We survey reefs for park authorities, and towing cameras or sending divers is slow and costs us weather days. I want a small untethered survey submersible that swims a line over the coral by itself and films it. It needs two stereo camera pairs, one looking ahead and one down, with lenses 70 mm apart because our mapping software is calibrated for that. It works in sea water down to 100 m. It should survey for 3.2 hours by daylight at 0.5 m/s, on no more than 38 W from a 24 V supply, make 0.8 m/s against a current, and turn and hold its height when it isn't moving forward. If the power dies it must come up on its own.

Two people launch it from a small boat, so keep it under 32 kg. In the water it can be up to 1.4 m long and 0.85 m wide, but the locker it travels in is only 1 m long. We charge overnight and I don't want anyone opening seals on a wet deck to do it. Our computer is a stack of PC/104 cards, 90 x 96 mm, and our underwater connectors screw into 7/16-20 UNF ports, so build around those.

We'll build about five a year for our own crews, in our own machine and fabrication shop. Parts and bought-in units should stay under $20,000 a vehicle, and there's no money for moulds or dies at that number. Two limits to plan for: the mill takes nothing bigger than about 500 x 300 x 300 mm, and we have no furnace that could heat-treat a large welded piece.

The designer's answer:

## What the sea and the boat ask for

At 100 m the water presses with 10 bar (1 MPa). Anything dry must bear that, and anything that can be solid or flooded should be. A vehicle that must float up by itself weighs slightly less than the water it displaces, so the 32 kg limit caps its volume at about 31 litres. On deck somebody will steady it by whatever sticks out. I take 100 N on a wing tip, or on the middle of an outrigger's tip, where its two tubes share it.

## Choices that set the layout

| Question | Chosen | Rejected, and why |
|---|---|---|
| Dry volume | two 150 mm hulls | One hull of equal length and volume is 212 mm across (150 x √2). A lift rotor on the centreline would need a tunnel through it. |
| Height control | three upright rotors | Fins that steer give no force at rest. |
| Upright thrusters | 16 mm potted slabs | A sealed motor with shaft and duct stands about 170 mm tall. |
| Battery | lithium iron phosphate | Lead-acid is cheaper and needs no ballast, but it can gas, which rules out charging in a closed hull. |
| 1 m locker | folding tail | A loose tail is a second item to stow and realign. |
| Outside | open frame | Fairings cut drag, but at this size they would normally be moulded. |

The hulls stand 264 mm between centres, 114 mm apart. The bow rotor's 92 mm wide slab fits between them with 11 mm to spare on each side. The other two rotors sit near the wing tips, 628 mm apart and 691 mm behind the bow one, so the three give heave, roll and pitch. Two ducted propellers, 414 mm apart, drive and steer: 10 N on one side alone gives 10 x 0.207 = 2.1 N m of yaw.

## Keeping 10 bar out

The hulls are aluminium tube with a 4 mm wall. As a long tube each buckles at 2E/(1-ν²) x (4/146)³ = 3.2 MPa, or 32 bar. A 3 mm wall would buckle at 13 bar, too near the working depth. Hoop stress is 1 x 150/8 = 19 MPa.

The bow ends are welded plates. At the stern a cap with five ports closes each hull. Its 12 mm floor sees about 1.24 x (67/12)² = 39 MPa before the ports' stress raising. Two 3 mm O-rings sit in a 2.4 mm gland, a 20% squeeze. Pressure seats the cap on its rim, so the retaining plate only traps it at the surface.

The rear bridge is also the housing of the downward cameras. The forward pair stands ahead of the bow on a neck. Each acrylic window is 10 mm thick over a 50 mm span: 0.75 x (50/10)² = 19 MPa. Acrylic creeps and crazes under lasting load, so the stress it may bear through a whole warm dive has to be settled before release, and the pane thickened if need be.

## Thrust and power

The four 12.8 V, 4.5 Ah blocks hold 230 Wh. The survey takes 38 W: 22 for electronics, 11 for drive and 5 to stay down. Over 3.2 h that is 122 Wh, or 53% of the nominal charge. If age and cold each take a fifth, 147 Wh are left. Lead-acid blocks in the same room hold 154 Wh, of which only 98 would be left.

I estimate 30 N of drag at 1 m/s, so 19 N at 0.8 m/s. Each drive should give 15 N at 1 m/s. Its motor is rated at 0.105 N m, and at 3200 rpm that is 35 W at the shaft for 15 W of useful thrust. No gearbox is needed. A ball bearing takes the 15 N plus the 28 N with which 10 bar push the 6 mm shaft inward. The pressure-type lip seal is rated at 25 bar.

The upright thrusters have no shaft seal, because stator and driver are cast in resin and the rotor runs wet on plastic bushes. The drivers cut off at 3.3 A, or 0.033 x 3.3 = 0.11 N m, against 0.08 N m for 8 N of thrust. Together they give 24 N. Holding down 0.23 kg of spare buoyancy takes 2.3 N.

## A tail that folds over the hulls

Two booms turn on pins at the rear bridge, and one M5 screw locks the root plate against the bridge. Both tip rotors pushing up give 16 N x 0.252 m = 4 N m, which is 73 N at the screw, 55 mm below the hinge. The tail swings 134 degrees up and over onto a rubber buffer, where a catch screw holds it.

The front spar is solid 12 mm bar; the other spars are tube with a 3 mm wall. With no heat treatment, welded 6061 bears about 110 MPa beside a weld. I estimate 107 MPa in the front spar for 100 N at a tip, which leaves no real margin. If it breaks in somebody's hands, the vehicle can fall on them, so it must be thicker bar. As a stiffer bar draws more of the load, its size has to be worked out with the whole wing, and the vehicle trimmed again. Until then the wing misses the strength it needs on deck. The model below doesn't have the thicker bar yet, and it can't be released without it. An outrigger's two tubes see about 50 x 101/75 = 67 MPa if they share the 100 N evenly; a pull at the tip's end has still to be worked out.

## Level in the water

The tail's motors weigh down the stern. The neck is therefore solid bar but for a 24 mm bore for leads, lead tape is wound on the outriggers and on a bar between the hulls, and steel trim plates hang on the bow ends of the trays. Each 0.69 kg battery block stands on a 10 mm steel plate of 0.66 kg; without these four plates the vehicle would be 2.7 kg too light.

## Making five a year without production tooling

| Pieces | Material | Process |
|---|---|---|
| Hulls, spars, outrigger tubes | aluminium 6061-T6 | sawn, some turned or drilled |
| Flanges, caps, motor housings | aluminium 6061-T6 | turned and milled |
| Rear bridge, camera housing | aluminium 6061-T6 | milled from block |
| Flat ribs, deck, fin feet, bow tray | aluminium 6061-T6 | laser-cut |
| Other trays, joggled ribs | aluminium 5052-H32 | laser-cut and folded |
| Pins, propeller shafts | stainless steel 316 | turned |
| Trim plates, battery ballast | stainless steel 316 | laser-cut |
| Propellers, ducts, flat rotors | PA12 | printed from powder |
| Fin, antenna pod, flat cases | resin | printed |
| Windows | acrylic | laser-cut, rim milled |
| Floats | hard PVC foam | milled |

Welding pulls seal bores out of round, so they are finished afterwards. A whole hull is too long for the mill. I therefore split it 231 mm from the stern: rear bridge, flanges and short stubs are welded first, and make a job of 440 x 221 x 154 mm. The long tubes are butt-welded on after milling.

Batteries, drive motors, cameras, computer cards, connectors, seals and bearings are bought.

## Wiring, charging and heat

Each battery string has its own fuses. A magnet key works a reed contact inside a blind port, and pulling it stops every drive. A sleeved loom joins the hulls through the rear bridge. Charging goes in at 28.8 V and 1.5 A through a port on the left cap, and fills the 9 Ah in about 6 hours. Lead-acid can gas, so the vent valve's port would have to stand open meanwhile. Should somebody forget it, hydrogen could collect and explode. The blocks are therefore lithium iron phosphate with cell protection, which charge with every port shut. A failed cell can still give off gas, and the relief valve must be proved against it before the vehicle is released.

The processor's 10 W go to the left cap through an aluminium strap of 60 x 3 mm. At 3 K/W that puts its heat spreader at 58 °C in water of 28 °C.

## Assembly and service

After welding, painting and fitting the cameras, each tray is built onto its cap and slid in from the stern, with its loom plugged in on the way. The tail is hinged on after that. For repairs the cable plugs are pulled and the tail is folded clear of the stern; a tray then comes out once six screws and the retaining plate are off. The loom lets it out about 410 mm, and from 380 mm its tie and plugs are in reach.

## Check against the brief

| Target | Verdict |
|---|---|
| 100 m depth | to be tested; hulls buckle at 32 bar by calculation, windows and welds need a pressure test |
| 3.2 h at 0.5 m/s, 38 W, 24 V | to be tested; 122 Wh needed, and by estimate 147 Wh left in old, cold batteries. The estimated 38 W are the very limit, so the draw must be measured and any excess cut |
| 0.8 m/s | to be tested; 30 N available against an estimated 19 N |
| Turn and hold height at rest | to be tested; thrust acts at zero speed |
| Stereo pairs, 70 mm | met, ahead and down |
| Comes up without power | to be tested in trim; 0.23 kg light, which water 0.8% less dense would take away (0.23/28), so it must be trimmed for the lightest water it will dive in |
| Under 32 kg | met; rated 26 kg, about 27.8 kg when trimmed for the sea (28 less 0.23) |
| 1.4 x 0.85 m in use | met; 1.20 x 0.74 m |
| 1 m locker | met; about 0.9 m folded |
| PC/104 cards, 7/16-20 ports | met for the cards and every port in the hulls; the drive motors' own cable entries are M8, which the buyer has yet to be asked about |
| Closed charging | met; the caps and the vent valve's port stay shut. The relief valve has still to be proved against a failed cell's gas |
| Mill, no furnace, no moulds | mill met, 440 x 221 x 154 mm in 500 x 300 x 300; no furnace is used, but the welded front spar is open until it is thicker; to save small moulds, the flat rotors' epoxy is cast oversize inside a wrap of tape and turned to size on the hub's bore, and the boots and reducers on their thrusters' cables are adhesive-lined shrink tube, whose seal has still to be tested at 10 bar |
| $20,000 | not costed; the open frame and tool-free processes serve it, but lithium blocks cost more than lead-acid. All parts must be priced before release |

Most of the weak spots are my own trade-offs. The open frame costs speed and range. The front spar has almost no reserve against rough handling; that is no trade-off, and bars release until the thicker bar is drawn. Four cable plugs must be pulled before the tail is folded. Buoyancy is so finely set that any added equipment means trimming again.

design.py (build123d, millimetres) builds the pieces and their assembly, and ends with product, the parts list, where each made piece names the folder of its shop programs. Its other words: bodies: what moves as one, the first standing still; joins: how the copies of a body hold; joints: a tree, each at 0 in the pose drawn; stops: copies that meet at the end of a range; cables: drawn only; order: each copy with the way it comes from, and how far; show: about six seconds of the product at work; yearly: how many are made in a year; spec: the ratings, loads, sizes and flows of such a product; drives: what moves each axis; balances: it walks, flies, swims or balances. Part 1 of 4:

FILE: design.py
"""A twin-hull reef survey submersible with a folding tail, two ducted and three flat thrusters."""
import functools
import math

from build123d import *

# x to starboard, y forward from the rear faces of the retaining plates, z up from their lower flats.

# ---- Hulls
HULL_D, HULL_X, AXIS_Z = 150, 132, 77
HULL_WALL = 4  # buckles at 32 bar
HULL_R, HULL_BORE = HULL_D / 2, HULL_D - 2 * HULL_WALL
HEX_AF, HEX_R, PLATE_T, FLANGE_T, BOLT_CIRCLE = 154, 6, 10, 20, 161
SOCKET_D, SOCKET_L, SEAL_BORE, SEAL_LEAD = 150.3, 2, HULL_BORE + 2, 2  # the seal bore lies back from the trays' track
STERN_Y, BOW_Y = PLATE_T + FLANGE_T - SOCKET_L, 618
TUBE_Y = 231  # a butt weld, dressed flush inside and out, so that the welded stern fits the mill that finishes its seal faces
STERN_L, TUBE_L = TUBE_Y - STERN_Y, BOW_Y - TUBE_Y
BOW_T, BOW_SPIGOT_L = 10, 4
FLANGE_THREAD = 10
INSERT_D, INSERT_L, INSERT_SUNK = 8, 8, 0.3  # key-locking stainless inserts M5, for the screws that are undone in service
OPENING_D, CBORE_D, CBORE_L = 130, 9.5, 5.2
CAP_Y, CAP_RIM_D, CAP_RECESS_D, CAP_RIM_Y, CAP_END_Y, CAP_FLOOR_Y, CAP_ROOM_D = 0.5, 149, 149.4, 6, 27, 12.5, 134
CAP_GROOVES, CAP_GROOVE_W, CAP_GROOVE_D = (13, 20), 4, 139.2
PRY_D, PRY_Z, PRY_DEEP = 40, (8, 10.5), 5  # two notches under the cap's rim take screwdrivers
DOWEL_R, DOWEL_D, DOWEL_IN, FLANGE_DOWEL = 69, 3, 3, (78.5, 9)  # cap to plate and plate to flange: the tray goes in one way only
PORT_D, PORT_PITCH, PORT_R = 11.11, 1.27, 40  # 7/16-20 UNF bulkhead thread
SPOT_D, SPOT_L = 24, 0.5  # the spot face on which each port's O-ring seals
PORTS = [(0, PORT_R), (0, 0), (0, -PORT_R), (-PORT_R, 0), (PORT_R, 0)]
TRAY_POSTS, TRAY_POST_L, TRAY_POST_STUD, TRAY_POST_THREAD = [(x, z) for z in (-32, 32) for x in (-45, 45)], 30, 6, 7.2

# ---- Bridges
FRONT_Y, FRONT_BOX, FRONT_WALL, FRONT_L, WAY_D = 589, 50, 5, 126, 24
NECK_W, NECK_L = 70, 148
REAR_Y, REAR_TOP = 79, 92
REAR_FOOT = 14
HULL_WAY_D, LINER = 18, (15, 18, 22, 1.5)  # dry passages from the hulls into the bridges; their liner's bore, length, collar and its thickness
REAR_POCKET, REAR_ROOM, REAR_ROOF = (116, 50, 22), (88, 50, 10), 6
EYE_Y, EYE_PITCH, EYE_THREAD = 47, 36, 8
VENT_X, VENT_Z = 25, 60  # on the rear bridge's front face
ANODE_D, ANODE_T, ANODE_Z, ANODE_THREAD = 30, 10, 35, 8.5  # on the same face

# ---- Stereo heads: z = 0 on the window's seat, +z the way they look
BASELINE, CAMERA_D, CAMERA_HOLE_R = 70, 42, 17
FRAME, FRAME_T, FRAME_OPENING = (164, 78, 22), 11, (138, 54, 10)
WINDOW, WINDOW_T, WINDOW_RIM_T, WINDOW_PLAY = (151, 65, 15.5), 10, 8, 0.3
HEAD_BODY, HEAD_L, HEAD_FLANGE_T = (146, 60, 18), 41, 9
HEAD_POCKET, HEAD_DEPTH = (136, 50, 10), 33
HEAD_GROOVE, HEAD_GROOVE_W, HEAD_GROOVE_L, FRAME_THREAD = (144, 58, 12), 2.7, 1.55, 5.8
FRAME_EDGE, FRAME_PITCH = 3, 21
CARRIER, CARRIER_T, CARRIER_SCREW_X, CARRIER_THREAD, CAMERA_POST_L = (114, 48, 21), 2, 50, 5, 8
CARRIER_WAY, CARRIER_WAY_D = (0, -5), 10
LENS_D, HOOD_D, HOOD_T, LAMP_Y, LAMP_DRIVER_Y = 14, 28, 10, 12.5, -17
HEAD_Y = FRONT_Y + FRONT_BOX / 2 + NECK_L + HEAD_L
REAR_FACE = REAR_Y - FRAME[1] / 2

# ---- Outriggers: x from the hull's side, y from the rear tube
RIG_Y, RIG_BAR_H, RIG_LUG_W, RIG_ROOT_W, RIG_LUG_L, RIG_ROOT_L, RIG_BACK = 485, 12, 20, 10, 100, 94, 7
RIG_D, RIG_WALL, RIG_SPAN, RIG_ROOT_CHORD, RIG_SWEEP = 10, 1.5, 92, 79, 24
RIG_SCREWS, RIG_THREAD = (20, 42), 12
RIG_EYE = (14, 50)  # these eyes and the one on the rear bridge take a three-legged bridle, on which the vehicle hangs level
RIG_TIP_CHORD = RIG_ROOT_CHORD - RIG_SPAN * math.tan(math.radians(RIG_SWEEP))
WEIGHT_D, WEIGHT_L, WEIGHT_PITCH, WEIGHT_T, WEIGHT_TURNS = 23.6, 25, 28, 0.8, 8
BAR_Y, BAR_Z, BAR_WEIGHTS = 408, 84, (-36, -4, 35)

# ---- Bow thruster's tray, bow float and modem
BOW_THRUSTER_Y, BOW_TRAY_TOP, BOW_TRAY_W, BOW_TRAY_Y = 470, 54, 121, (416, 561)
BOW_FLOAT, BOW_FLOAT_BULGE, BOW_TIE_X, BOW_TIE_Z = (104, 12, 40), 10, 40, 24
MODEM_X, MODEM_Y, MODEM_Z, STRAPS_Y, STRAP_STAND = -21, (119, 238), (56, 82), (126, 231), 5

# ---- Fold
HINGE_Y, HINGE_Z = 31, 102
FOLD = 134  # the antenna pod stays 24 clear of the weights
CATCH, BUFFER = (-22, -4), (-35, 10.5)  # the catch screw and the buffer, as a boom sees them from its hinge
CATCH_D, CATCH_L, CATCH_HOLE_D, CATCH_LUG, BUFFER_PIN_D, BUFFER_BORE, BUFFER_D = 6, 20, 6.2, (7, 41, 27), 8, 7.7, 16
BOOM_X, BOOM_T, BOOM_EDGE, BOOM_EYE_R, BOOM_Z, BOOM_END_Y, BOOM_KNEE_Y = 35, 12, 3, 9, (73, 93), -203, -70
BOOM_HEEL_Y, ROOT_Z, ROOT_T, LOCK_Z, LOCK_THREAD = -14, (39, 93), 6, 47, 8.5
LOCK_WASHER = (5.3, 15, 2)
BUSH_D, BUSH_FLANGE_T, LUG_T, LUG_R, LUG_FOOT, LUG_PLAY = 8, 1, 8, 8, 16, 1.5
HINGE_D, HINGE_HEAD, CLIP_GROOVE, LOCK_HOLE_D = 6, (10, 2), (5, 0.8), 6.6
BOOM_SIDE = BOOM_X + BOOM_T / 2
LUG_SIDE = BOOM_SIDE + LUG_PLAY + LUG_T

# ---- Tail wing, starboard half
WING_Z, SPAR_D, SPAR_WALL, PLATE_3 = 82, 12, 3, 3
BREATHER_D = 3  # lets the air out of a tube as it is welded shut, and is stopped with filler under the paint
FRONT_ROOT_Y, FRONT_SWEEP, REAR_ROOT_Y, REAR_SWEEP, TIP_X = -66, 19, -222, 11.5, 365
BLOCK_X, BLOCK_H, BLOCK_Y = 50, 16, (-229, -208)
GUSSET_Y, GUSSET_X, GUSSET_T = -33, 112, 6
RIB_X, RIB_Z, RIB_END_Y = 160, (66, 91), -345
JOG_X, JOG_IN, JOG_Y, JOG_END_Y, JOG_H = 238, 6.5, (-203, -227), -266, 14
STRUT_Y, STRUT_SWEEP = -195, -8
TIP_TRAY_T, TIP_TRAY_X, TIP_TRAY_H, TRAY_TIE_X, TIP_TIES_Y = 2, (272, 260), 14, 283, (-190, -268)
FLOAT_D, FLOAT_L, FLOAT_EDGE, FLOAT_X, FLOAT_RISE, FLOAT_HOLE_D, FLOAT_TIE_D = 54, 36, 1.5, 135, 12, 8, 5
FLOAT_BACK = (FLOAT_D - SPAR_D) / 2
DECK_W, DECK_Y, FOOT_W, FEET_Y, FOOT_TIE_X, FOOT_HOLE_D, FOOT_SINK_D = 88, (-200, -80), 92, ((-125, -79), (-202, -181)), 26, 7, 9
FIN_SCREWS_Y, AERIAL_Y, AERIAL_HOLE_D = (-90, -114, -191), -152, 11  # the aerial's plug passes the holes
PAD, PAD_AT = (27, 50, 4), (-23, -153)

# ---- Fin: x aft from the foot of its leading edge
FIN_Y, FIN_H, FIN_T, FIN_TAIL_T, FIN_CHORDS, FIN_SWEEP, FIN_NOTCH = -66, 243, 16, 7, (182, 169), 19, (144, 48)
FIN_VENT_X, FIN_VENT_D = 220, 4
FIN_WALL, FIN_INSERT, FIN_INSERT_HOLE = 2, (4, 6.3, 8), (6.5, 9)
POD, POD_X, POD_SINK = (56, 48, 20), 148, 12
POD_RIM, POD_RECESS, POD_DIMPLE = 2.5, 1, (-13, 8, 9)  # its rear face lies back inside a rim, with a round recess left of the fin: y, z and diameter
TONGUE, TONGUE_X, ANTENNA, ANTENNA_X = (14, 6, 14), 19, (28, 28, 9), -8
FIN_Z = BOOM_Z[1] + 2 * PLATE_3

# ---- Drive thruster: z aft from the front of the motor tube, +x toward its rib
DRIVE_X, DRIVE_Y, DRIVE_BOLTS = 207, -228, (-9, 100)
CAN_D, CAN_L, ROD_R, EAR_R, NOSE_L, NOSE_EDGE, NOSE_FLAT, STUB_D = 42, 88, 23.5, 4.5, 18, 2, 19, 18
CAN_BORE, SPIGOT_L, SPIGOT_GROOVE, SPIGOT_GROOVE_D = 37, 8, 2.65, 33.9
MOTOR_D, MOTOR_L, MOTOR_SCREW_R, MOTOR_SHAFT_D, MOTOR_SEAT = 35, 71, 13, 4, 10
HOUSING_FLANGE_T, HOUSING_L, HOUSING_PILOT_D, HOUSING_END_D = 8, 32, 36, 21
BEARING_D, BEARING_Z, BEARING_W, LIP_SEAL_D, LIP_SEAL_Z = 13, 97, 5, 16, 104.5
CIRCLIP_GROOVE, SCREW_SEAL = (5.7, 0.8), (3.6, 7.5, 1)
SHAFT_D, SHAFT_Z, SHAFT_L, COUPLING_D, SET_SCREW_Z, DRIVE_PIN_Z, SHAFT_THREAD_L = 6, 83, 60, 11, 89, 116, 12
ROD_THREAD, STUB_THREAD = 11, 10.8
CABLE_HOLE_D, SHANK_L, PEG_R, PEG_D, PEG_L = 8.2, 21, 12, 3, 3  # the penetrator's peg points it, and a nut inside the cap draws it onto its O-ring
PROP_D, PROP_Z, PROP_L, PROP_PITCH, PROP_HUB_D, BLADES = 76, 114, 20, 46, 18, 3
DUCT_D, DUCT_BORE, DUCT_Z, DUCT_L, DUCT_STEP, DUCT_TAIL_D = 89, 78, 92, 59, 40, 85
DUCT_INSERT = (5, 6.4, 9)  # thread, hole and length; its knurl of 7.1 melts into the wall
MOTOR_Z, MOUNT_R = CAN_L - SPIGOT_L, DRIVE_X - RIB_X - PLATE_3 / 2

# ---- Flat thruster: z up from its underside, +x toward its round end
FLAT_R, FLAT_TAIL, FLAT_T, FLAT_AT, FLAT_SWEEP = 46, 70, 16, (314, -221), 13
FLAT_SCREWS, FLOW_D = [(42, 0), (-35, 42), (-35, -42)], 60
FLAT_FLOOR, FLAT_WALL, FLAT_LEDGE, SLEEVE_BORE, SLEEVE_D = 1.5, 1.5, 1.2, 59.2, 60.8
STATOR_D, STATOR_BORE, SLOTS, TOOTH_W, SLOT_R, STATOR_Z, LAMINATIONS, LAMINATION_T = 77, 61, 24, 3, (31.8, 36.2), 5.5, 10, 0.5
SLOT_MOUTH, INSULATION_T, INSULATION_R, COIL_T = 2, 0.2, (31.2, 36.7), 1.5  # epoxy covers all the iron that the wire can touch
ROTOR_D, ROTOR_BORE, ROTOR_Z, HUB_D = 58, 48, (4, 15.5), 16
IRON_D, MAGNET_D, MAGNET_OUTSIDE, MAGNET_Z, HUB_Z, BOSS_H, ROTOR_PITCH = 50.4, 53, 57, (5, 11), (5.85, 13.15), 4.6, 60
PIN_D, PIN_HEAD_D, PIN_HEAD_T, PIN_THREAD_L, PIN_NUT_Z, ROTOR_BUSH_D = 3.94, 10, 1.6, 5, 2.5, 5.5
PILOT_D, PILOT_L = 3.1, 1.8  # the pin's pilot passes its washer and stands in a reamed hole
DRIVER_TOP, DRIVER_FRONT, DRIVER_PARTS_H = 12.5, -22, 3.3  # 3.5 of resin cover the board's solder joints
BULK, BULK_AT = (6.5, 5.5, 5), (-40.5, -29.3)  # the driver's stacked ceramic capacitor
LEAD_Z, LEAD_SLOPE, LEAD_IN, LEAD_BEND_R = 12, 35, 9, 15
PURPLE_D, PIGTAIL_D, BLACK_D = 7, 5, 9
LEAD_BOOT = (6, 2.2, 10)  # its diameter, start and length
REDUCER_X, REDUCER_L, REDUCER_LIES = -102, 14, ((24, 0), (24, 0), (21, 25))  # where the pigtail thickens; how high each lies, and how it droops

# ---- Trays: x and z from the hull's axis
SHEET_T, TRAY_W, TRAY_L, TRAY_Z, TRAY_HOLE_Y, TRAY_HOLE_D = 1.5, 110, 282, -45, 254, 36
TRAY_LIP, TRAY_LIP_Y, TRAY_CHEEK, TRAY_TAB, ARM_L, ARM_TIP = 24, (50, 242), (84, 10), 16, 80, 18  # the side walls
RELIEF, CLINCH_D, JOINT_SCREWS = 2, 4.2, [(x, y) for y in (28, 56) for x in (-45.5, 45.5)]
TRAY_Y = CAP_FLOOR_Y + TRAY_POST_L
BATTERY, TROUGH_W, TROUGH_L, TROUGH_Z, TROUGH_ENDS = (67, 134, 61), 70, 277, -61, (48, 123)  # the tall front end keeps the tray down when the hull rolls over
BATTERIES_Y, RAIL_X, HOLD_DOWNS_Y, HOLD_DOWN = [(TROUGH_L + s * BATTERY[1]) / 2 for s in (-1, 1)], 47, (87, 205), (108, 16, 2)  # from the trough's rear end
BATTERY_PAD, PAD_GAP, TROUGH_PAD, TROUGH_PAD_Z, DISK_PLATE_T = (60, 16, 3), 2, (56, 30, 4), 24, 2  # the pads take up the blocks' tolerance
BATTERY_X = (TROUGH_W - BATTERY[0]) / 2  # pressed against the right wall
BALLAST = (64, 132, 10)  # the steel plate under each block, within BATTERY's height; both weigh 1.35 kg, for which the vehicle is trimmed
GLIDE_T, GLIDE_LEG, PROBE, PROBE_Y = 0.8, 8, (12, 16, 23), 18  # a leak probe hangs 3 above each hull's floor
# Small probes hang under each trough's bow end and lie at the lowest place of each head, so that at any pitch the alarm comes within 50 of the 220 mL of reserve.
SMALL_PROBE, SMALL_PROBE_Y, HEAD_PROBES = (14, 8, 7), 255, ((-50, -14), (0, -5))
LINK_D, TIE_LUG, TIE_LUG_Y, TIE_BASE, TIE_BASE_X = 10.4, (14, 11), 280, 19, 33  # the sleeved loom is tied in the rear bridge and to a lug on each tray
CONDUIT_D, CONDUIT_BORE, CONDUIT_TURN, CONDUIT_Y = 10, 8, 45, (92, 550)  # brings the bow head's leads aft, clear of the tray
GUARD_L, GUARD_WALL, GUARD_TURNS = 62, 1.2, (-5, 57)  # covers them from the front passage to the conduit
# In sea water the hulls and all on them displace 28 kg; the plates level the vehicle and leave it 0.23 kg light.
TRIM_D, TRIM_W, TRIM_TOP, TRIM_CORNER, TRIM_T, TRIM_SCREWS, TRIM_COUNTS = 134, 100, 25, 16, 2, [(-20, 14), (20, 14)], (2, 4)  # the looms pass beside them
POWER_BOARD, POWER_Y, POWER_PITCH, POWER_POST_L = (104, 62), 42, 52, 12
STRIP_Y, STRIP_POLES, STRIP_PITCH = 134, 8, 8
CARD, CARD_T, CARD_POST_L, SPACER_L, STATIONS_Y = (90.2, 95.9), 1.6, 10, 15, (112, 228)  # PC/104 card
CARD_HOLES = [(-40, -42.86), (40, -42.86), (-36.2, 42.86), (37.47, 42.86)]  # PC/104 hole pattern
DISK, DISK_Y, DISK_HOLES = (70, 100, 9.5), -13, [(x, y) for x in (-30.86, 30.86) for y in (-36, 40.6)]  # 2.5 inch drive, SFF-8201
IMU, IMU_AT, IMU_HOLES = (52, 56, 28), (-8, 4), [(x, y) for x in (-21, 21) for y in (-23, 23)]
DISK_THREAD, IMU_THREAD = 3.6, 5
DISK_NOTCH, DISK_WINDOW = (60, 37), (48, 70)  # the notch leaves the video board's head plugs open to the fingers
SPREADER, SPREADER_SCREWS, SPREADER_THREAD = (44, 44, 12), [(-16, 0), (16, 0)], 6  # the processor's heat spreader, on top of the stack
HEAT_W, HEAT_T, HEAT_FOOT, HEAT_SCREWS, HEAT_PLAY = 60, 3, 22, [(-20, 26), (20, 26)], 2  # the strap that takes its heat to the cap
HEAT_Z = TRAY_Z + CARD_POST_L + 2 * (CARD_T + SPACER_L) + SPREADER[2]
TROUGH_Y, RAIL_Z = TRAY_Y + TRAY_L, TROUGH_Z + SHEET_T + BATTERY[2] + PAD_GAP

# ---- Ties and threads
TIE_W, TIE_T, STRAP_W, STRAP_T, TIE_SLOT, LOOM_D, LOOM_OFF = 2.5, 1, 9, 1.8, (4, 3), 18, 15.5
FOOT_TIE, RIB_TIE, RIB_TIES_Y = (3.6, 1.2), (29, 105), (-146, -158)
COIL_AT, COIL_R, COIL_Z, COIL_FROM, COIL_STEPS, COIL_TIES = (-94, -171.5), (47, 38), (76, 93), 170, 11, (332, 470)  # the spare cable in the left bay
CLIP_R, CLIP_MOUTH, CLIP_TURN, CLIPS_Y = 80.1, 5, 57, ((100, 160), (70, 108))  # cable clips under the hulls
PITCH = {2.5: 0.45, 3: 0.5, 4: 0.7, 5: 0.8, 6: 1, 8: 1.25}
CLEAR = {2.5: 2.9, 3: 3.4, 4: 4.5, 5: 5.5}
UP, DOWN = (Align.CENTER, Align.CENTER, Align.MIN), (Align.CENTER, Align.CENTER, Align.MAX)


def tan(degrees):
    return math.tan(math.radians(degrees))


def polar(r, degrees):
    return r * math.cos(math.radians(degrees)), r * math.sin(math.radians(degrees))


def front_spar_y(x):
    return FRONT_ROOT_Y - (x - BOOM_SIDE) * tan(FRONT_SWEEP)


def rear_spar_y(x):
    return REAR_ROOT_Y - (x - BLOCK_X) * tan(REAR_SWEEP)


def half_gap(z):
    """From the middle plane to a hull, at that height."""
    return HULL_X - math.sqrt(HULL_R**2 - (z - AXIS_Z) ** 2)


def grown(size, by):
    return size[0] + 2 * by, size[1] + 2 * by, size[2] + by


def half_section(points):
    """The (radius, z) outline of a turned piece."""
    with BuildSketch(Plane.XZ) as section:
        with BuildLine():
            Polyline(*points, close=True)
        make_face()
    return section.sketch


def bore(d, deep):
    Cylinder(d / 2, deep, align=DOWN, mode=Mode.SUBTRACT)


def tapped(d, deep):
    """A blind metric thread, with its tap drill 1.6 pitches deeper."""
    bore(d, deep)
    bore(d - PITCH[d], deep + 1.6 * PITCH[d])


def flange(a, b, t, height):
    """The flange that is folded up, with an inner radius of t, to the right of the floor's edge a to b."""
    along = (Vector(b) - Vector(a)).normalized()
    with BuildPart() as fold:
        with BuildSketch(Plane(Vector(a), x_dir=along.cross(Vector(0, 0, 1)), z_dir=-along)):
            with Locations((0, 2 * t)):
                Circle(2 * t)
                Circle(t, mode=Mode.SUBTRACT)
            Rectangle(2 * t, 2 * t, align=Align.MIN, mode=Mode.INTERSECT)
            with Locations((t, 2 * t)):
                Rectangle(t, height - 2 * t, align=Align.MIN)
        extrude(amount=-(Vector(b) - Vector(a)).length)
    return fold.part


def folded(points, t):
    """The edge of a strip whose middle runs through the points, bent to an inner radius of t."""
    with BuildSketch() as edge:
        with BuildLine() as middle:
            FilletPolyline(*points, radius=1.5 * t)
        trace(middle.wire(), line_width=t)
    return edge.sketch


def mitred_tube(d, wall, span, sweep):
    """A tube along x, or a bar if it has no wall, for two parallel plates that stand span apart, swept back between them."""
    length, lean = span / math.cos(math.radians(sweep)), d * tan(sweep)
    with BuildPart() as tube:
        with BuildSketch(Plane.YZ.offset(-d)):
            Circle(d / 2)
            if wall:
                Circle(d / 2 - wall, mode=Mode.SUBTRACT)
        extrude(amount=length + 2 * d)
        with BuildSketch():
            Polygon((lean, -d), (length + lean, -d), (length - lean, d), (-lean, d), align=None)
        extrude(amount=d, both=True, mode=Mode.INTERSECT)
    return tube.part


# ======== Hulls (z along the hull, forward)
FLANGE_BOLTS = [polar(BOLT_CIRCLE / 2, 60 * k) for k in range(6)]
STERN_WAY, BOW_WAY = REAR_Y - STERN_Y, FRONT_Y - TUBE_Y
STERN_MOUTH = [(SEAL_BORE / 2, 0), (HULL_BORE / 2, SEAL_LEAD)]  # leads the tray up from the seal bore


def hull_length(mouth, length, way):
    with BuildPart() as tube:
        revolve(half_section([*mouth, (HULL_BORE / 2, length), (HULL_R, length), (HULL_R, 0)]), Axis.Z)
        with Locations(Location((-HULL_R, 0, way), (0, -90, 0))):
            bore(HULL_WAY_D, 2 * HULL_WALL)
    return tube.part


def make_hull_stub():
    return hull_length(STERN_MOUTH, STERN_L, STERN_WAY)


def make_hull_tube():
    return hull_length([(HULL_BORE / 2, 0)], TUBE_L, BOW_WAY)


def hexagon():
    with BuildSketch() as outline:
        RegularPolygon(HEX_AF / 2, 6, major_radius=False)
        fillet(outline.vertices(), HEX_R)
    return outline.sketch


FLANGE_BORE = [(SEAL_BORE / 2 + 0.7, 0), (SEAL_BORE / 2, SEAL_LEAD), (SEAL_BORE / 2, FLANGE_T - SOCKET_L), (SOCKET_D / 2, FLANGE_T - SOCKET_L), (SOCKET_D / 2, FLANGE_T)]


def make_hull_flange():
    with BuildPart() as ring:
        extrude(hexagon(), FLANGE_T)
        revolve(half_section([(0, 0), *FLANGE_BORE, (0, FLANGE_T)]), Axis.Z, mode=Mode.SUBTRACT)
        with Locations(*[Location((x, y, 0), (180, 0, 0)) for x, y in FLANGE_BOLTS]):
            tapped(INSERT_D, FLANGE_THREAD)
        with Locations(Location((*polar(*FLANGE_DOWEL), 0), (180, 0, 0))):
            bore(DOWEL_D, DOWEL_IN + 0.1)
    return ring.part


def make_retaining_plate():
    with BuildPart() as plate:
        extrude(hexagon(), PLATE_T)
        chamfer(plate.faces().sort_by(Axis.Z)[0].edges(), 1)
        with Locations((0, 0, PLATE_T)):
            bore(OPENING_D, PLATE_T)
            bore(CAP_RECESS_D, PLATE_T - CAP_RIM_Y)  # traps the cap's rim
        with Locations((DOWEL_R, 0, CAP_RIM_Y), (*polar(*FLANGE_DOWEL), PLATE_T)):
            bore(DOWEL_D + 0.2, DOWEL_IN + 0.5)
        with Locations(*[Location((x, y, 0), (180, 0, 0)) for x, y in FLANGE_BOLTS]):
            bore(CLEAR[5], PLATE_T)
            bore(CBORE_D, CBORE_L)
    return plate.part


CAP_FACE_R, CAP_SPIGOT_R = OPENING_D / 2 - 0.15, SEAL_BORE / 2 - 0.05
CAP_OUTSIDE = [(CAP_FACE_R - 0.5, CAP_Y), (CAP_FACE_R, CAP_Y + 0.5), (CAP_FACE_R, CAP_RIM_Y), (CAP_RIM_D / 2, CAP_RIM_Y), (CAP_RIM_D / 2, PLATE_T)]
CAP_INSIDE = [(CAP_SPIGOT_R - 0.6, CAP_END_Y), (CAP_SPIGOT_R, CAP_END_Y - 1.5), (CAP_SPIGOT_R, PLATE_T), (CAP_RIM_D / 2, PLATE_T)]
CAP_ROOM = [(CAP_ROOM_D / 2, CAP_END_Y), (CAP_ROOM_D / 2, CAP_FLOOR_Y), (0, CAP_FLOOR_Y)]
CAP_THREADS = TRAY_POSTS + [(x, -z) for x, z in HEAT_SCREWS]
PRY_R, PRY_W = (CAP_RIM_D + PRY_D) / 2 - PRY_DEEP, PRY_Z[1] - PRY_Z[0]


def make_connector_cap():
    with BuildPart() as cap:
        revolve(half_section([(0, CAP_Y), *CAP_OUTSIDE, *CAP_INSIDE[-2::-1], *CAP_ROOM]), Axis.Z)
        for z in CAP_GROOVES:
            with BuildSketch(Plane.XY.offset(z)):
                Circle(HULL_R)
                Circle(CAP_GROOVE_D / 2, mode=Mode.SUBTRACT)
            extrude(amount=CAP_GROOVE_W, mode=Mode.SUBTRACT)
        with Locations((0, -PRY_R, PRY_Z[1]), (0, PRY_R, PRY_Z[1])):
            bore(PRY_D, PRY_W)
        with Locations(*[(x, y, CAP_FLOOR_Y) for x, y in PORTS]):
            bore(PORT_D, CAP_FLOOR_Y)
        with Locations(*[Location((x, y, CAP_Y), (180, 0, 0)) for x, y in PORTS]):
            bore(SPOT_D, SPOT_L)
        with Locations(*[(x, y, CAP_FLOOR_Y) for x, y in CAP_THREADS]):
            tapped(4, TRAY_POST_THREAD)
        with Locations(Location((DOWEL_R, 0, CAP_RIM_Y), (180, 0, 0))):
            bore(DOWEL_D, DOWEL_IN + 0.1)
    return cap.part


BOW_OUTSIDE = [(HULL_R - 2, BOW_T), (HULL_R, BOW_T - 2), (HULL_R, 0)]
BOW_INSIDE = [(HULL_BORE / 2 - 1, -BOW_SPIGOT_L), (HULL_BORE / 2 - 0.2, 0.8 - BOW_SPIGOT_L), (HULL_BORE / 2 - 0.2, 0), (HULL_R - 2, 0), (HULL_R, 2)]


def make_bow_plate():
    with BuildPart() as plate:
        revolve(half_section([(0, -BOW_SPIGOT_L), *BOW_INSIDE, *BOW_OUTSIDE[1::-1], (0, BOW_T)]), Axis.Z)
    return plate.part


# ======== Bridges and stereo heads
def make_front_bridge():
    with BuildPart() as bridge:
        Box(FRONT_L, FRONT_BOX, FRONT_BOX)
        Box(FRONT_L, FRONT_BOX - 2 * FRONT_WALL, FRONT_BOX - 2 * FRONT_WALL, mode=Mode.SUBTRACT)
        with Locations((-HULL_X, 0), (HULL_X, 0)):
            Cylinder(HULL_R, 2 * FRONT_BOX, rotation=(90, 0, 0), mode=Mode.SUBTRACT)
        with Locations(Location((0, FRONT_BOX / 2, 0), (-90, 0, 0))):
            bore(WAY_D, FRONT_WALL)
    return bridge.part


def make_neck():
    """Solid bar, so that the bow weighs as much as the tail's motors."""
    with BuildPart() as neck:
        Box(NECK_W, FRONT_BOX, NECK_L, align=UP)
        Hole(WAY_D / 2)
    return neck.part


def frame_screws():
    x, y, r = FRAME[0] / 2 - FRAME[2], FRAME[1] / 2 - FRAME[2], FRAME[2] - FRAME_EDGE
    corner = polar(r, 45)[0]
    half = [(x + r, -y), (x + r, 0), (x + r, y), (x + corner, y + corner), (x, y + r), *[(k * FRAME_PITCH, y + r) for k in (2, 1, 0, -1, -2)], (-x, y + r), (-x - corner, y + corner)]
    return half + [(-a, -b) for a, b in half]


def window_groove():
    with BuildSketch() as groove:
        RectangleRounded(*grown(HEAD_GROOVE, HEAD_GROOVE_W / 2))
        RectangleRounded(*grown(HEAD_GROOVE, -HEAD_GROOVE_W / 2), mode=Mode.SUBTRACT)
    return groove.sketch


CARRIER_SCREWS = [(-CARRIER_SCREW_X, 0), (CARRIER_SCREW_X, 0)]
CAMERAS = [(-BASELINE / 2, 0), (BASELINE / 2, 0)]
CAMERA_HOLES = [polar(CAMERA_HOLE_R, 45 + 90 * k) for k in range(4)]
CAMERA_POSTS = [(cx + x, y) for cx, _ in CAMERAS for x, y in CAMERA_HOLES]


def make_camera_housing():
    with BuildPart() as housing:
        with BuildSketch():
            RectangleRounded(*FRAME)
        extrude(amount=-HEAD_FLANGE_T)
        with BuildSketch():
            RectangleRounded(*HEAD_BODY)
        extrude(amount=-HEAD_L)
        chamfer(housing.faces().sort_by(Axis.Z)[0].edges(), 2)
        with BuildSketch():
            RectangleRounded(*HEAD_POCKET)
        extrude(amount=-HEAD_DEPTH, mode=Mode.SUBTRACT)
        extrude(window_groove(), -HEAD_GROOVE_L, mode=Mode.SUBTRACT)
        bore(WAY_D, HEAD_L)
        with Locations(*frame_screws()):
            bore(3, HEAD_FLANGE_T)
        with Locations(*[(x, y, -HEAD_DEPTH) for x, y in CARRIER_SCREWS]):
            tapped(3, CARRIER_THREAD)
    return housing.part


REAR_H = REAR_TOP - REAR_FOOT
EYE_SCREWS = [(x, EYE_Y - REAR_Y) for x in (-EYE_PITCH / 2, EYE_PITCH / 2)]


def make_rear_bridge():
    """It is also the housing of the downward head, whose window lies on z = 0."""
    with BuildPart() as bridge:
        Box(FRAME[0], FRAME[1], REAR_H, align=UP)
        with Locations((-HULL_X, 0, AXIS_Z - REAR_FOOT), (HULL_X, 0, AXIS_Z - REAR_FOOT)):
            Cylinder(HULL_R, 2 * FRAME[1], rotation=(90, 0, 0), mode=Mode.SUBTRACT)
        for size, deep in ((REAR_POCKET, HEAD_DEPTH), (REAR_ROOM, REAR_H - REAR_ROOF)):
            with BuildSketch():
                RectangleRounded(*size)
            extrude(amount=deep, mode=Mode.SUBTRACT)
        extrude(window_groove(), HEAD_GROOVE_L, mode=Mode.SUBTRACT)
        with Locations((0, 0, AXIS_Z - REAR_FOOT)):
            Cylinder(HULL_WAY_D / 2, FRAME[0], rotation=(0, 90, 0), mode=Mode.SUBTRACT)
        with Locations(*[Location((x, y, 0), (180, 0, 0)) for x, y in frame_screws()]):
            tapped(3, FRAME_THREAD)
        with Locations(*[Location((x, y, HEAD_DEPTH), (180, 0, 0)) for x, y in CARRIER_SCREWS]):
            tapped(3, CARRIER_THREAD)
        with Locations(*[(x, y, REAR_H) for x, y in EYE_SCREWS]):
            tapped(4, EYE_THREAD)
        with Locations(Location((0, -FRAME[1] / 2, LOCK_Z - REAR_FOOT), (90, 0, 0))):
            tapped(INSERT_D, LOCK_THREAD)
        with Locations(Location((0, FRAME[1] / 2, ANODE_Z - REAR_FOOT), (-90, 0, 0))):
            tapped(5, ANODE_THREAD)
        with Locations(Location((VENT_X, FRAME[1] / 2, VENT_Z - REAR_FOOT), (-90, 0, 0))):
            bore(PORT_D, FRAME[1] / 2)
    return bridge.part


def make_window_frame():
    with BuildPart() as frame:
        with BuildSketch():
            RectangleRounded(*FRAME)
            RectangleRounded(*FRAME_OPENING, mode=Mode.SUBTRACT)
            with Locations(*frame_screws()):
                Circle(CLEAR[3] / 2, mode=Mode.SUBTRACT)
        extrude(amount=FRAME_T)
        with BuildSketch():
            RectangleRounded(*grown(WINDOW, WINDOW_PLAY))
        extrude(amount=WINDOW_RIM_T, mode=Mode.SUBTRACT)
    return frame.part


WINDOW_PANE = grown(FRAME_OPENING, -0.8)


def make_window():
    """Cast sheet varies by a tenth, so the rim that squeezes the O-ring is milled to its thickness."""
    with BuildPart() as window:
        for size, thick in ((WINDOW, WINDOW_RIM_T), (WINDOW_PANE, WINDOW_T)):
            with BuildSketch():
                RectangleRounded(*size)
            extrude(amount=thick)
    return window.part


def make_camera_carrier():
    with BuildPart() as carrier:
        with BuildSketch():
            RectangleRounded(*CARRIER)
            for places, d in ((CARRIER_SCREWS, CLEAR[3]), (CAMERA_POSTS, CLINCH_D), ([CARRIER_WAY], CARRIER_WAY_D)):
                with Locations(*places):
                    Circle(d / 2, mode=Mode.SUBTRACT)
        extrude(amount=CARRIER_T)
    return carrier.part


def make_lens_hood():
    with BuildPart() as hood:
        with BuildSketch():
            Circle(HOOD_D / 2)
            Circle(LENS_D / 2 - 0.3, mode=Mode.SUBTRACT)
        extrude(amount=HOOD_T)
    return hood.part


# ======== Outriggers, bow tray and floats
RIG_EYE_SCREWS = [(RIG_EYE[0], RIG_BACK + RIG_EYE[1] + s * EYE_PITCH / 2) for s in (-1, 1)]


def make_outrigger_lug():
    with BuildPart() as lug:
        Box(RIG_LUG_W, RIG_LUG_L, RIG_BAR_H, align=(Align.MIN, Align.MIN, Align.CENTER))
        with Locations(*[Location((RIG_LUG_W, RIG_BACK + y, 0), (0, 90, 0)) for y in RIG_SCREWS]):
            tapped(5, RIG_THREAD)
        with Locations(*RIG_EYE_SCREWS):
            Hole(2)
    return lug.part


def make_outrigger_root():
    with BuildPart() as root:
        Box(RIG_ROOT_W, RIG_ROOT_L, RIG_BAR_H, align=(Align.MIN, Align.MIN, Align.CENTER))
        with Locations(*[Location((RIG_ROOT_W, RIG_BACK + y, 0), (0, 90, 0)) for y in RIG_SCREWS]):
            bore(CLEAR[5], RIG_ROOT_W)
    return root.part


def make_outrigger_rear_tube():
    return mitred_tube(RIG_D, RIG_WALL, RIG_SPAN, 0)


def make_outrigger_front_tube():
    return mitred_tube(RIG_D, RIG_WALL, RIG_SPAN, RIG_SWEEP)


def end_plate(chord, height, breathers):
    with BuildPart() as plate:
        with BuildSketch():
            with Locations((chord / 2, 0)):
                SlotCenterToCenter(chord, height)
            with Locations(*[(x, 0) for x in breathers]):
                Circle(BREATHER_D / 2, mode=Mode.SUBTRACT)
        extrude(amount=PLATE_3)
    return plate.part


def make_outrigger_tip():
    return end_plate(RIG_TIP_CHORD, RIG_D + 1, (0, RIG_TIP_CHORD))


BAR_L, BAR_BEVEL = 2 * half_gap(BAR_Z), math.degrees(math.asin((BAR_Z - AXIS_Z) / HULL_R))


def make_weight_bar():
    """Solid, so that the welds shut in no air; both ends are bevelled to lie against the hulls."""
    lean = RIG_D * tan(BAR_BEVEL)
    with BuildPart() as bar:
        Cylinder(RIG_D / 2, 2 * BAR_L, rotation=(0, 90, 0))
        with BuildSketch(Plane.XZ):
            Polygon(*[(s * BAR_L / 2 + s * k * lean, k * RIG_D) for s, k in ((-1, -1), (1, -1), (1, 1), (-1, 1))], align=None)
        extrude(amount=RIG_D, both=True, mode=Mode.INTERSECT)
    return bar.part


BOW_FLOAT_BACK = -BOW_FLOAT[1] - BOW_FLOAT_BULGE * 0.45  # the float's rear face under a tie


def make_bow_tray():
    """Its origin is on the bow rotor's axis."""
    back, front = (y - BOW_THRUSTER_Y for y in BOW_TRAY_Y)
    with BuildPart() as tray:
        with BuildSketch():
            with Locations((0, back)):
                Rectangle(BOW_TRAY_W, front - back - BOW_FLOAT[1], align=(Align.CENTER, Align.MIN))
                Rectangle(2 * BOW_TIE_X + 12, front - back, align=(Align.CENTER, Align.MIN))
            Circle(FLOW_D / 2, mode=Mode.SUBTRACT)
            with Locations(*[(-y, x) for x, y in FLAT_SCREWS]):
                Circle(CLEAR[3] / 2, mode=Mode.SUBTRACT)
            with Locations(*[(x, front + BOW_FLOAT_BACK) for x in (-BOW_TIE_X, BOW_TIE_X)]):
                Rectangle(*TIE_SLOT, align=(Align.CENTER, Align.MAX), mode=Mode.SUBTRACT)
        extrude(amount=PLATE_3)
    return tray.part


def bow_float_plan():
    w, d = BOW_FLOAT[0] / 2, BOW_FLOAT[1]
    with BuildSketch() as plan:
        with BuildLine():
            Polyline((-w, -d), (-w, 0), (w, 0), (w, -d))
            ThreePointArc((w, -d), (0, -d - BOW_FLOAT_BULGE), (-w, -d))
        make_face()
        fillet(plan.vertices(), 3)
    return plan.sketch


def make_bow_float():
    with BuildPart() as block:
        extrude(bow_float_plan(), BOW_FLOAT[2], dir=(0, 0, 1))
        with Locations(*[Location((x, 0, BOW_TIE_Z), (-90, 0, 0)) for x in (-BOW_TIE_X, BOW_TIE_X)]):
            bore(FLOAT_TIE_D, 2 * BOW_FLOAT[1])
    return block.part


def wing_float_outline():
    """The slot that slips over the rear spar opens toward +x."""
    with BuildSketch() as outline:
        Circle(FLOAT_D / 2)
        with Locations((FLOAT_BACK + FLOAT_D / 2, 0)):
            SlotCenterToCenter(FLOAT_D, SPAR_D, mode=Mode.SUBTRACT)
    return outline.sketch


def make_wing_float():
    with BuildPart() as cork:
        Cylinder(FLOAT_D / 2, FLOAT_L)
        chamfer(cork.edges().filter_by(GeomType.CIRCLE), FLOAT_EDGE)
        extrude(wing_float_outline(), FLOAT_L, both=True, mode=Mode.INTERSECT)
        Hole(FLOAT_HOLE_D / 2)
        Cylinder(FLOAT_TIE_D / 2, 2 * FLOAT_D, rotation=(90, 0, 0), mode=Mode.SUBTRACT)
    return cork.part


# ======== Tail frame (side outlines: x forward, y up)
LUG_TOE, LUG_SOLE = REAR_FACE - HINGE_Y, REAR_TOP - HINGE_Z
CATCH_FOLDED, BUFFER_FOLDED = [tuple(Vector(p).rotate(Axis.Z, -FOLD))[:2] for p in (CATCH, BUFFER)]


def lug_outline(corners, turn):
    """About the hinge: from the eye down to the bridge, round the corners, and back to the eye at that angle."""
    with BuildSketch() as outline:
        with BuildLine():
            Polyline(polar(LUG_R, 260), (LUG_TOE, LUG_SOLE), *corners, polar(LUG_R, turn))
            ThreePointArc(polar(LUG_R, turn), (-LUG_R, 0), polar(LUG_R, 260))
        make_face()
        Circle(HINGE_D / 2, mode=Mode.SUBTRACT)
    return outline.sketch


def make_hinge_lug():
    with BuildPart() as lug:
        extrude(lug_outline([(LUG_TOE + LUG_FOOT, LUG_SOLE), (LUG_TOE + LUG_FOOT, LUG_SOLE + 3)], 58), LUG_T, dir=(0, 0, 1))
    return lug.part


def make_catch_lug():
    """The right hinge lug. The folded tail lies on its buffer, where the catch screw finds its hole."""
    back, front, top = CATCH_LUG
    with BuildPart() as lug:
        extrude(lug_outline([(front, LUG_SOLE), (front, top), (back, top)], 148), LUG_T, dir=(0, 0, 1))
        fillet(lug.edges().filter_by(Axis.Z).group_by(Axis.Y)[-1], LUG_R)
        for place, d in ((CATCH_FOLDED, CATCH_HOLE_D), (BUFFER_FOLDED, BUFFER_PIN_D)):
            with Locations(place):
                Hole(d / 2)
    return lug.part


HINGE_GRIP = BOOM_T + LUG_T + 2 * LUG_PLAY  # from head to clip: 0.5 of play on each side of a boom takes up the welding
HINGE_PIN_R, HINGE_PIN_L = HINGE_D / 2 - 0.025, HINGE_GRIP + CLIP_GROOVE[1] + 1.5
HINGE_PIN_OUTSIDE = [(HINGE_PIN_R - 0.5, HINGE_PIN_L), (HINGE_PIN_R, HINGE_PIN_L - 0.5), (HINGE_PIN_R, 0), (HINGE_HEAD[0] / 2, 0), (HINGE_HEAD[0] / 2, -HINGE_HEAD[1])]


def make_hinge_pin():
    """z = 0 under its head; the groove takes a DIN 6799 clip."""
    with BuildPart() as pin:
        revolve(half_section([(0, HINGE_PIN_L), *HINGE_PIN_OUTSIDE, (0, -HINGE_HEAD[1])]), Axis.Z)
        with BuildSketch(Plane.XY.offset(HINGE_GRIP)):
            Circle(HINGE_D / 2)
            Circle(CLIP_GROOVE[0] / 2, mode=Mode.SUBTRACT)
        extrude(amount=CLIP_GROOVE[1], mode=Mode.SUBTRACT)
    return pin.part


def boom_outline():
    """About the hinge: the eye, the long arm, and the heel that bears on the bridge."""
    low, top, heel = BOOM_Z[0] - HINGE_Z, BOOM_Z[1] - HINGE_Z, ROOT_Z[0] - HINGE_Z
    end, knee = BOOM_END_Y - HINGE_Y, BOOM_KNEE_Y - HINGE_Y
    eye = polar(BOOM_EYE_R, 180 + math.degrees(math.atan(top / knee) - math.acos(BOOM_EYE_R / math.hypot(knee, top))))
    with BuildSketch() as outline:
        with BuildLine():
            Polyline(eye, (knee, top), (end, top), (end, low), (BOOM_HEEL_Y - HINGE_Y, low), (-2, heel), (BOOM_EYE_R, heel), (BOOM_EYE_R, 0))
            ThreePointArc((BOOM_EYE_R, 0), polar(BOOM_EYE_R, 45), eye)
        make_face()
        fillet([v for v in outline.vertices() if v.Y < -1 and end < v.X - 1 < -BOOM_EYE_R], 20)
        fillet([v for v in outline.vertices() if v.X < end + 0.1 or v.Y < heel + 0.1], BOOM_EDGE + 1)
    return outline.sketch


def make_boom():
    with BuildPart() as boom:
        extrude(boom_outline(), BOOM_T / 2, both=True)
        fillet(boom.faces().filter_by(Plane.XY).edges(), BOOM_EDGE)
        Hole(BUSH_D / 2)
        with Locations(CATCH):
            Hole(CATCH_D / 2)
    return boom.part


def make_root_plate():
    with BuildPart() as plate:
        with BuildSketch():
            with Locations((0, ROOT_Z[0] - LOCK_Z)):
                Rectangle(2 * BOOM_X - BOOM_T, ROOT_Z[1] - ROOT_Z[0], align=(Align.CENTER, Align.MIN))
            Circle(LOCK_HOLE_D / 2, mode=Mode.SUBTRACT)
        extrude(amount=ROOT_T)
    return plate.part


def rear_block_plan():
    """About the rear spars' roots; two stubs reach forward to the booms."""
    back, front, stub = (y - REAR_ROOT_Y for y in (*BLOCK_Y, BOOM_END_Y))
    half = [(BLOCK_X, back), (BLOCK_X, -back), (BOOM_SIDE, front), (BOOM_SIDE, stub), (BOOM_SIDE - BOOM_T, stub), (BOOM_SIDE - BOOM_T - 6, front)]
    with BuildSketch() as plan:
        Polygon(*half, *[(-x, y) for x, y in half[::-1]], align=None)
        fillet([v for v in plan.vertices() if abs(v.Y - front) < 0.1], 6)
        fillet([v for v in plan.vertices() if abs(v.Y) < 1 - back or v.Y > stub - 0.1], 1.2)
    return plan.sketch


def make_rear_block():
    with BuildPart() as block:
        extrude(rear_block_plan(), BLOCK_H / 2, both=True)
        chamfer(block.faces().sort_by(Axis.Z)[-1].edges(), 1)
    return block.part


FOOT_TIES = [(x, sum(span) / 2) for span in FEET_Y for x in (-FOOT_TIE_X, FOOT_TIE_X)]
DECK_MID = sum(DECK_Y) / 2


def make_deck():
    with BuildPart() as deck:
        with BuildSketch():
            RectangleRounded(DECK_W, DECK_Y[1] - DECK_Y[0], 2)
            for places, d in ((FOOT_TIES, FOOT_HOLE_D), ([(0, AERIAL_Y)], AERIAL_HOLE_D)):
                with Locations(*[(x, y - DECK_MID) for x, y in places]):
                    Circle(d / 2, mode=Mode.SUBTRACT)
        extrude(amount=PLATE_3)
    return deck.part


JOG_FACE = JOG_X - JOG_IN + PLATE_3 / 2
SPANS = {  # inner x, outer x, y at the inner end, sweep, wall
    "front": (BOOM_SIDE, TIP_X, FRONT_ROOT_Y, FRONT_SWEEP, None),
    "rear": (BLOCK_X, RIB_X - PLATE_3 / 2, REAR_ROOT_Y, REAR_SWEEP, SPAR_WALL),
    "tip": (JOG_FACE, TIP_X, rear_spar_y(JOG_FACE), REAR_SWEEP, SPAR_WALL),
    "strut": (RIB_X + PLATE_3 / 2, JOG_X - PLATE_3 / 2, STRUT_Y, STRUT_SWEEP, SPAR_WALL),
}


def spar(which):
    inner, outer, _, sweep, wall = SPANS[which]
    return mitred_tube(SPAR_D, wall, outer - inner, sweep)


def make_front_spar():
    return spar("front")


def make_rear_spar():
    return spar("rear")


def make_tip_spar():
    return spar("tip")


def make_strut():
    return spar("strut")


SPAR_HALF = SPAR_D / 2 / math.cos(math.radians(FRONT_SWEEP))  # half the front spar, fore and aft


def make_gusset():
    reach = GUSSET_X - BOOM_SIDE
    toe = SPAR_HALF - reach * tan(FRONT_SWEEP)
    with BuildPart() as gusset:
        with BuildSketch():
            Polygon((0, SPAR_HALF), (reach, toe), (reach, toe + 2), (0, GUSSET_Y - FRONT_ROOT_Y), align=None)
        extrude(amount=GUSSET_T)
    return gusset.part


def make_motor_rib():
    """Its origin is where the front spar crosses it."""
    y, low = front_spar_y(RIB_X), RIB_Z[0] - WING_Z
    with BuildPart() as rib:
        with BuildSketch() as outline:
            with Locations((2, low)):
                Rectangle(y + 2 - RIB_END_Y, RIB_Z[1] - RIB_Z[0], align=(Align.MAX, Align.MIN))
            fillet(outline.vertices(), 2)
            with Locations((SPAR_D / 2 - 0.8, 0)):
                SlotCenterToCenter(SPAR_D, SPAR_D + 0.1, mode=Mode.SUBTRACT)
            with Locations(*[(DRIVE_Y - z - y, AXIS_Z - WING_Z) for z in DRIVE_BOLTS]):
                Circle(CLEAR[5] / 2, mode=Mode.SUBTRACT)
            with Locations((STRUT_Y - y, 0), (rear_spar_y(RIB_X) - y, 0)):
                Circle(BREATHER_D / 2, mode=Mode.SUBTRACT)
        extrude(amount=PLATE_3)
    return rib.part


JOG_MOUTH = 3  # from the front spar's middle to the rib's end

JOG_LINE = [(0, -JOG_MOUTH), *[(x, y - front_spar_y(JOG_X)) for x, y in ((0, JOG_Y[0]), (-JOG_IN, JOG_Y[1]), (-JOG_IN, JOG_END_Y))]]
JOG_NOTCH = (-0.8, SPAR_D + 0.1)  # its middle and diameter


def make_joggled_rib():
    """It steps inboard past the flat thruster's corner."""
    with BuildPart() as rib:
        extrude(folded(JOG_LINE, PLATE_3), JOG_H / 2, both=True)
        with Locations((0, JOG_NOTCH[0], 0)):
            Cylinder(JOG_NOTCH[1] / 2, 2 * PLATE_3, rotation=(0, 90, 0), mode=Mode.SUBTRACT)
    return rib.part


def make_tip_rib():
    return end_plate(front_spar_y(TIP_X) - rear_spar_y(TIP_X), SPAR_D, (0,))


def tip_tray_floor():
    """The corners of the starboard tray's floor, about its rotor: the rear fold first, the front fold last."""
    inset = SPAR_D / 2 - TIP_TRAY_T
    rear = [(x, rear_spar_y(x) - inset / math.cos(math.radians(REAR_SWEEP))) for x in (TIP_TRAY_X[1], TIP_X - 0.2)]
    front = [(x, front_spar_y(x) + inset / math.cos(math.radians(FRONT_SWEEP))) for x in (TIP_X - 1.5, TIP_TRAY_X[0])]
    return [(x - FLAT_AT[0], y - FLAT_AT[1]) for x, y in rear + front]


ON_FRONT_SPAR = Pos(TRAY_TIE_X, front_spar_y(TRAY_TIE_X)) * Rot(0, 0, -FRONT_SWEEP)
ON_TIP_SPAR = Pos(TRAY_TIE_X, rear_spar_y(TRAY_TIE_X)) * Rot(0, 0, 180 - REAR_SWEEP)
TIP_TIE_IN = 6  # from the tip rib to the slots of its ties


def tip_tray_plan():
    back = Pos(-FLAT_AT[0], -FLAT_AT[1])
    with BuildSketch() as plan:
        Polygon(*tip_tray_floor(), align=None)
        Circle(FLOW_D / 2, mode=Mode.SUBTRACT)
        with Locations(*[Rot(0, 0, -FLAT_SWEEP) * Pos(p) for p in FLAT_SCREWS]):
            Circle(CLEAR[3] / 2, mode=Mode.SUBTRACT)
        slots = [on * Pos(0, -SPAR_D / 2) for on in (ON_FRONT_SPAR, ON_TIP_SPAR)] + [Pos(TIP_X - TIP_TIE_IN, y) * Rot(0, 0, -90) for y in TIP_TIES_Y]
        with Locations(*[back * at for at in slots]):
            Rectangle(*TIE_SLOT, align=(Align.CENTER, Align.MAX), mode=Mode.SUBTRACT)
    return plan.sketch


def make_right_tip_tray():
    corners = tip_tray_floor()
    with BuildPart() as tray:
        extrude(tip_tray_plan(), TIP_TRAY_T, dir=(0, 0, 1))
        for a, b in (corners[:2], corners[2:]):
            add(flange(a, b, TIP_TRAY_T, TIP_TRAY_H))
    return tray.part


def make_left_tip_tray():
    with BuildPart() as tray:
        add(mirror(make_right_tip_tray(), Plane.YZ, mode=Mode.PRIVATE))
    return tray.part


# ======== Fin
def fin_section(z, inset=0):
    nose = z * tan(FIN_SWEEP) + inset
    chord = FIN_CHORDS[0] + (FIN_CHORDS[1] - FIN_CHORDS[0]) * z / FIN_H - 2.5 * inset
    half, tail = FIN_T / 2 - inset, FIN_TAIL_T / 2 - inset
    side = [(nose + chord, tail), (nose + 0.75 * chord, 0.8 * half), (nose + 0.4 * chord, half), (nose + 0.15 * chord, 0.92 * half), (nose + 0.04 * chord, 0.66 * half)]
    with BuildSketch(Plane.XY.offset(z)) as section:
        with BuildLine():
            Spline(*side, (nose, 0), *[(x, -y) for x, y in side[::-1]])
            Line((nose + chord, -tail), (nose + chord, tail))
        make_face()
    return section.sketch


POD_Z = FIN_H - POD_SINK
POD_SCREW = (POD_X + TONGUE_X, POD_Z - TONGUE[2] / 2)
FIN_EDGE = 2
FIN_BOSS_H, FIN_CROWN = 14, 30


def make_fin():
    with BuildPart() as fin:
        loft([fin_section(0), fin_section(FIN_H)], ruled=True)
        fillet(fin.edges().filter_by(lambda edge: edge.center().Z > 1), FIN_EDGE)
        with BuildPart(mode=Mode.SUBTRACT):  # it floods through the opening at the foot of its trailing edge, and the air leaves by the vent in its crown
            loft([fin_section(FIN_WALL, FIN_WALL), fin_section(FIN_H - FIN_CROWN, FIN_WALL)], ruled=True)
            with Locations(*[(FIN_Y - y, 0) for y in FIN_SCREWS_Y]):
                Box(2 * FIN_INSERT_HOLE[0], FIN_T, FIN_BOSS_H, align=UP, mode=Mode.SUBTRACT)
        x, z = FIN_NOTCH
        with BuildSketch(Plane.XZ):
            Polygon((x, 0), (x + FIN_H, 0), (x + FIN_H, z), (x + z * tan(FIN_SWEEP), z), align=None)
        extrude(amount=FIN_T, both=True, mode=Mode.SUBTRACT)
        with Locations((POD_X, 0, POD_Z)):
            Box(POD[0] + 0.6, 2 * FIN_T, POD[2], align=UP, mode=Mode.SUBTRACT)
            with Locations((TONGUE_X, 0)):
                Box(*[v + 0.6 for v in TONGUE], align=DOWN, mode=Mode.SUBTRACT)
            with Locations((ANTENNA_X, 0)):
                bore(AERIAL_HOLE_D, FIN_CROWN - POD_SINK + 1)
        with Locations((FIN_VENT_X, 0, FIN_H)):
            bore(FIN_VENT_D, FIN_CROWN + 1)
        with Locations((POD_SCREW[0], 0, POD_SCREW[1])):
            Cylinder(CLEAR[3] / 2, 2 * FIN_T, rotation=(90, 0, 0), mode=Mode.SUBTRACT)
        with Locations(*[Location((POD_SCREW[0], s * (FIN_T / 2 - 1), POD_SCREW[1]), (-90 * s, 0, 0)) for s in (-1, 1)]):
            Cylinder(4.5, 2, align=UP, mode=Mode.SUBTRACT)
        with Locations((FIN_Y - AERIAL_Y, 0, 2 * FIN_WALL)):
            bore(AERIAL_HOLE_D, 2 * FIN_WALL)
        with Locations(*[Location((FIN_Y - y, 0, 0), (180, 0, 0)) for y in FIN_SCREWS_Y]):
            bore(*FIN_INSERT_HOLE)
    return fin.part


def make_antenna_pod():
    with BuildPart() as pod:
        with BuildSketch(Plane.YZ):
            with Locations((0, POD[2] / 2)):
                SlotOverall(POD[1], POD[2])
        extrude(amount=POD[0] / 2, both=True)
        fillet(pod.faces().sort_by(Axis.X)[0].edges(), 5)
        fillet(pod.faces().sort_by(Axis.X)[-1].edges(), 1)
        with BuildSketch(Plane.YZ.offset(POD[0] / 2)):
            with Locations((0, POD[2] / 2)):
                SlotOverall(POD[1] - 2 * POD_RIM, POD[2] - 2 * POD_RIM)
        extrude(amount=-POD_RECESS, mode=Mode.SUBTRACT)
        with Locations(Location((POD[0] / 2 - POD_RECESS, *POD_DIMPLE[:2]), (0, 90, 0))):
            bore(POD_DIMPLE[2], POD_RECESS)
        with Locations((ANTENNA_X, 0)):
            Box(ANTENNA[0] + 0.6, ANTENNA[1] + 0.6, ANTENNA[2], align=UP, mode=Mode.SUBTRACT)
        with Locations((TONGUE_X, 0)):
            Box(*TONGUE, align=DOWN)
            with Locations((0, 0, -TONGUE[2] / 2)):
                Cylinder(CLEAR[3] / 2, FIN_T, rotation=(90, 0, 0), mode=Mode.SUBTRACT)
    return pod.part


def foot_screws(span):
    return [(0, y - sum(span) / 2) for y in FIN_SCREWS_Y if span[0] < y < span[1]]


def fin_foot(span):
    with BuildPart() as foot:
        with BuildSketch():
            RectangleRounded(FOOT_W, span[1] - span[0], 1.5)
            with Locations((-FOOT_TIE_X, 0), (FOOT_TIE_X, 0)):
                Circle(FOOT_HOLE_D / 2, mode=Mode.SUBTRACT)
        extrude(amount=PLATE_3)
        with Locations(*[Location((x, y, 0), (180, 0, 0)) for x, y in foot_screws(span)]):
            CounterSinkHole(CLEAR[4] / 2, FOOT_SINK_D / 2, counter_sink_angle=90)
    return foot.part


def make_front_foot():
    return fin_foot(FEET_Y[0])


def make_rear_foot():
    return fin_foot(FEET_Y[1])


def make_deck_pad():
    with BuildPart() as pad:
        with BuildSketch():
            RectangleRounded(*PAD[:2], 7)
        extrude(amount=PAD[2])
    return pad.part


# ======== Drive thrusters
RODS = [(0, -ROD_R), (0, ROD_R)]
MOTOR_SCREWS = [(-MOTOR_SCREW_R, 0), (MOTOR_SCREW_R, 0)]
SPIGOT_R, GROOVE_Z = CAN_BORE / 2 - 0.04, (SPIGOT_L - SPIGOT_GROOVE) / 2


def eared_outline():
    """The tube's circle, drawn out to an ear for each tie rod."""
    turn = 90 - math.degrees(math.acos((CAN_D / 2 - EAR_R) / ROD_R))
    (x, y), (ex, ey) = polar(CAN_D / 2, turn), polar(EAR_R, turn)
    with BuildSketch() as outline:
        Circle(CAN_D / 2)
        with Locations(*RODS):
            Circle(EAR_R)
        Polygon((x, -y), (x, y), (ex, ROD_R + ey), (-ex, ROD_R + ey), (-x, y), (-x, -y), (-ex, -ROD_R - ey), (ex, -ROD_R - ey), align=None)
    return outline.sketch


def spigot_groove(z):
    return half_section([(SPIGOT_GROOVE_D / 2, z), (CAN_D / 2, z), (CAN_D / 2, z + SPIGOT_GROOVE), (SPIGOT_GROOVE_D / 2, z + SPIGOT_GROOVE)])


CAN_INSIDE = [(CAN_BORE / 2 + 0.5, 0), (CAN_BORE / 2, 1.5), (CAN_BORE / 2, CAN_L - 1.5), (CAN_BORE / 2 + 0.5, CAN_L)]


def make_motor_tube():
    with BuildPart() as tube:
        revolve(half_section([*CAN_INSIDE, (CAN_D / 2, CAN_L), (CAN_D / 2, 0)]), Axis.Z)
    return tube.part


NOSE_SPIGOT = [(SPIGOT_R - 0.5, SPIGOT_L), (SPIGOT_R, SPIGOT_L - 1), (SPIGOT_R, 0)]
NOSE_ROOM_D, NOSE_ROOM_L = 25, 11  # for the motor's tags, the penetrator's nut and its socket


def make_motor_cap():
    with BuildPart() as cap:
        extrude(eared_outline(), -NOSE_L)
        chamfer(cap.faces().sort_by(Axis.Z)[0].edges(), NOSE_EDGE)
        with Locations((NOSE_FLAT, 0)):  # the stub's seat
            Box(CAN_D, CAN_D, NOSE_L, align=(Align.MIN, Align.CENTER, Align.MAX), mode=Mode.SUBTRACT)
        revolve(half_section([(0, SPIGOT_L), *NOSE_SPIGOT, (0, 0)]), Axis.Z)
        revolve(spigot_groove(GROOVE_Z), Axis.Z, mode=Mode.SUBTRACT)
        with Locations((0, 0, SPIGOT_L)):
            bore(NOSE_ROOM_D, NOSE_ROOM_L)
            bore(CABLE_HOLE_D, SPIGOT_L + NOSE_L)
        with Locations(Location((*polar(PEG_R, BOOT_TURN), -NOSE_L), (180, 0, 0))):
            bore(PEG_D + 0.2, PEG_L + 0.5)
        with Locations(*RODS):
            tapped(3, ROD_THREAD)
        with Locations(Location((NOSE_FLAT, 0, DRIVE_BOLTS[0]), (0, 90, 0))):
            tapped(5, STUB_THREAD)
    return cap.part


HOUSING_BACK = SPIGOT_L + HOUSING_FLANGE_T
HOUSING_SPIGOT = [(SPIGOT_R - 0.5, 0), (SPIGOT_R, 1), (SPIGOT_R, SPIGOT_L)]
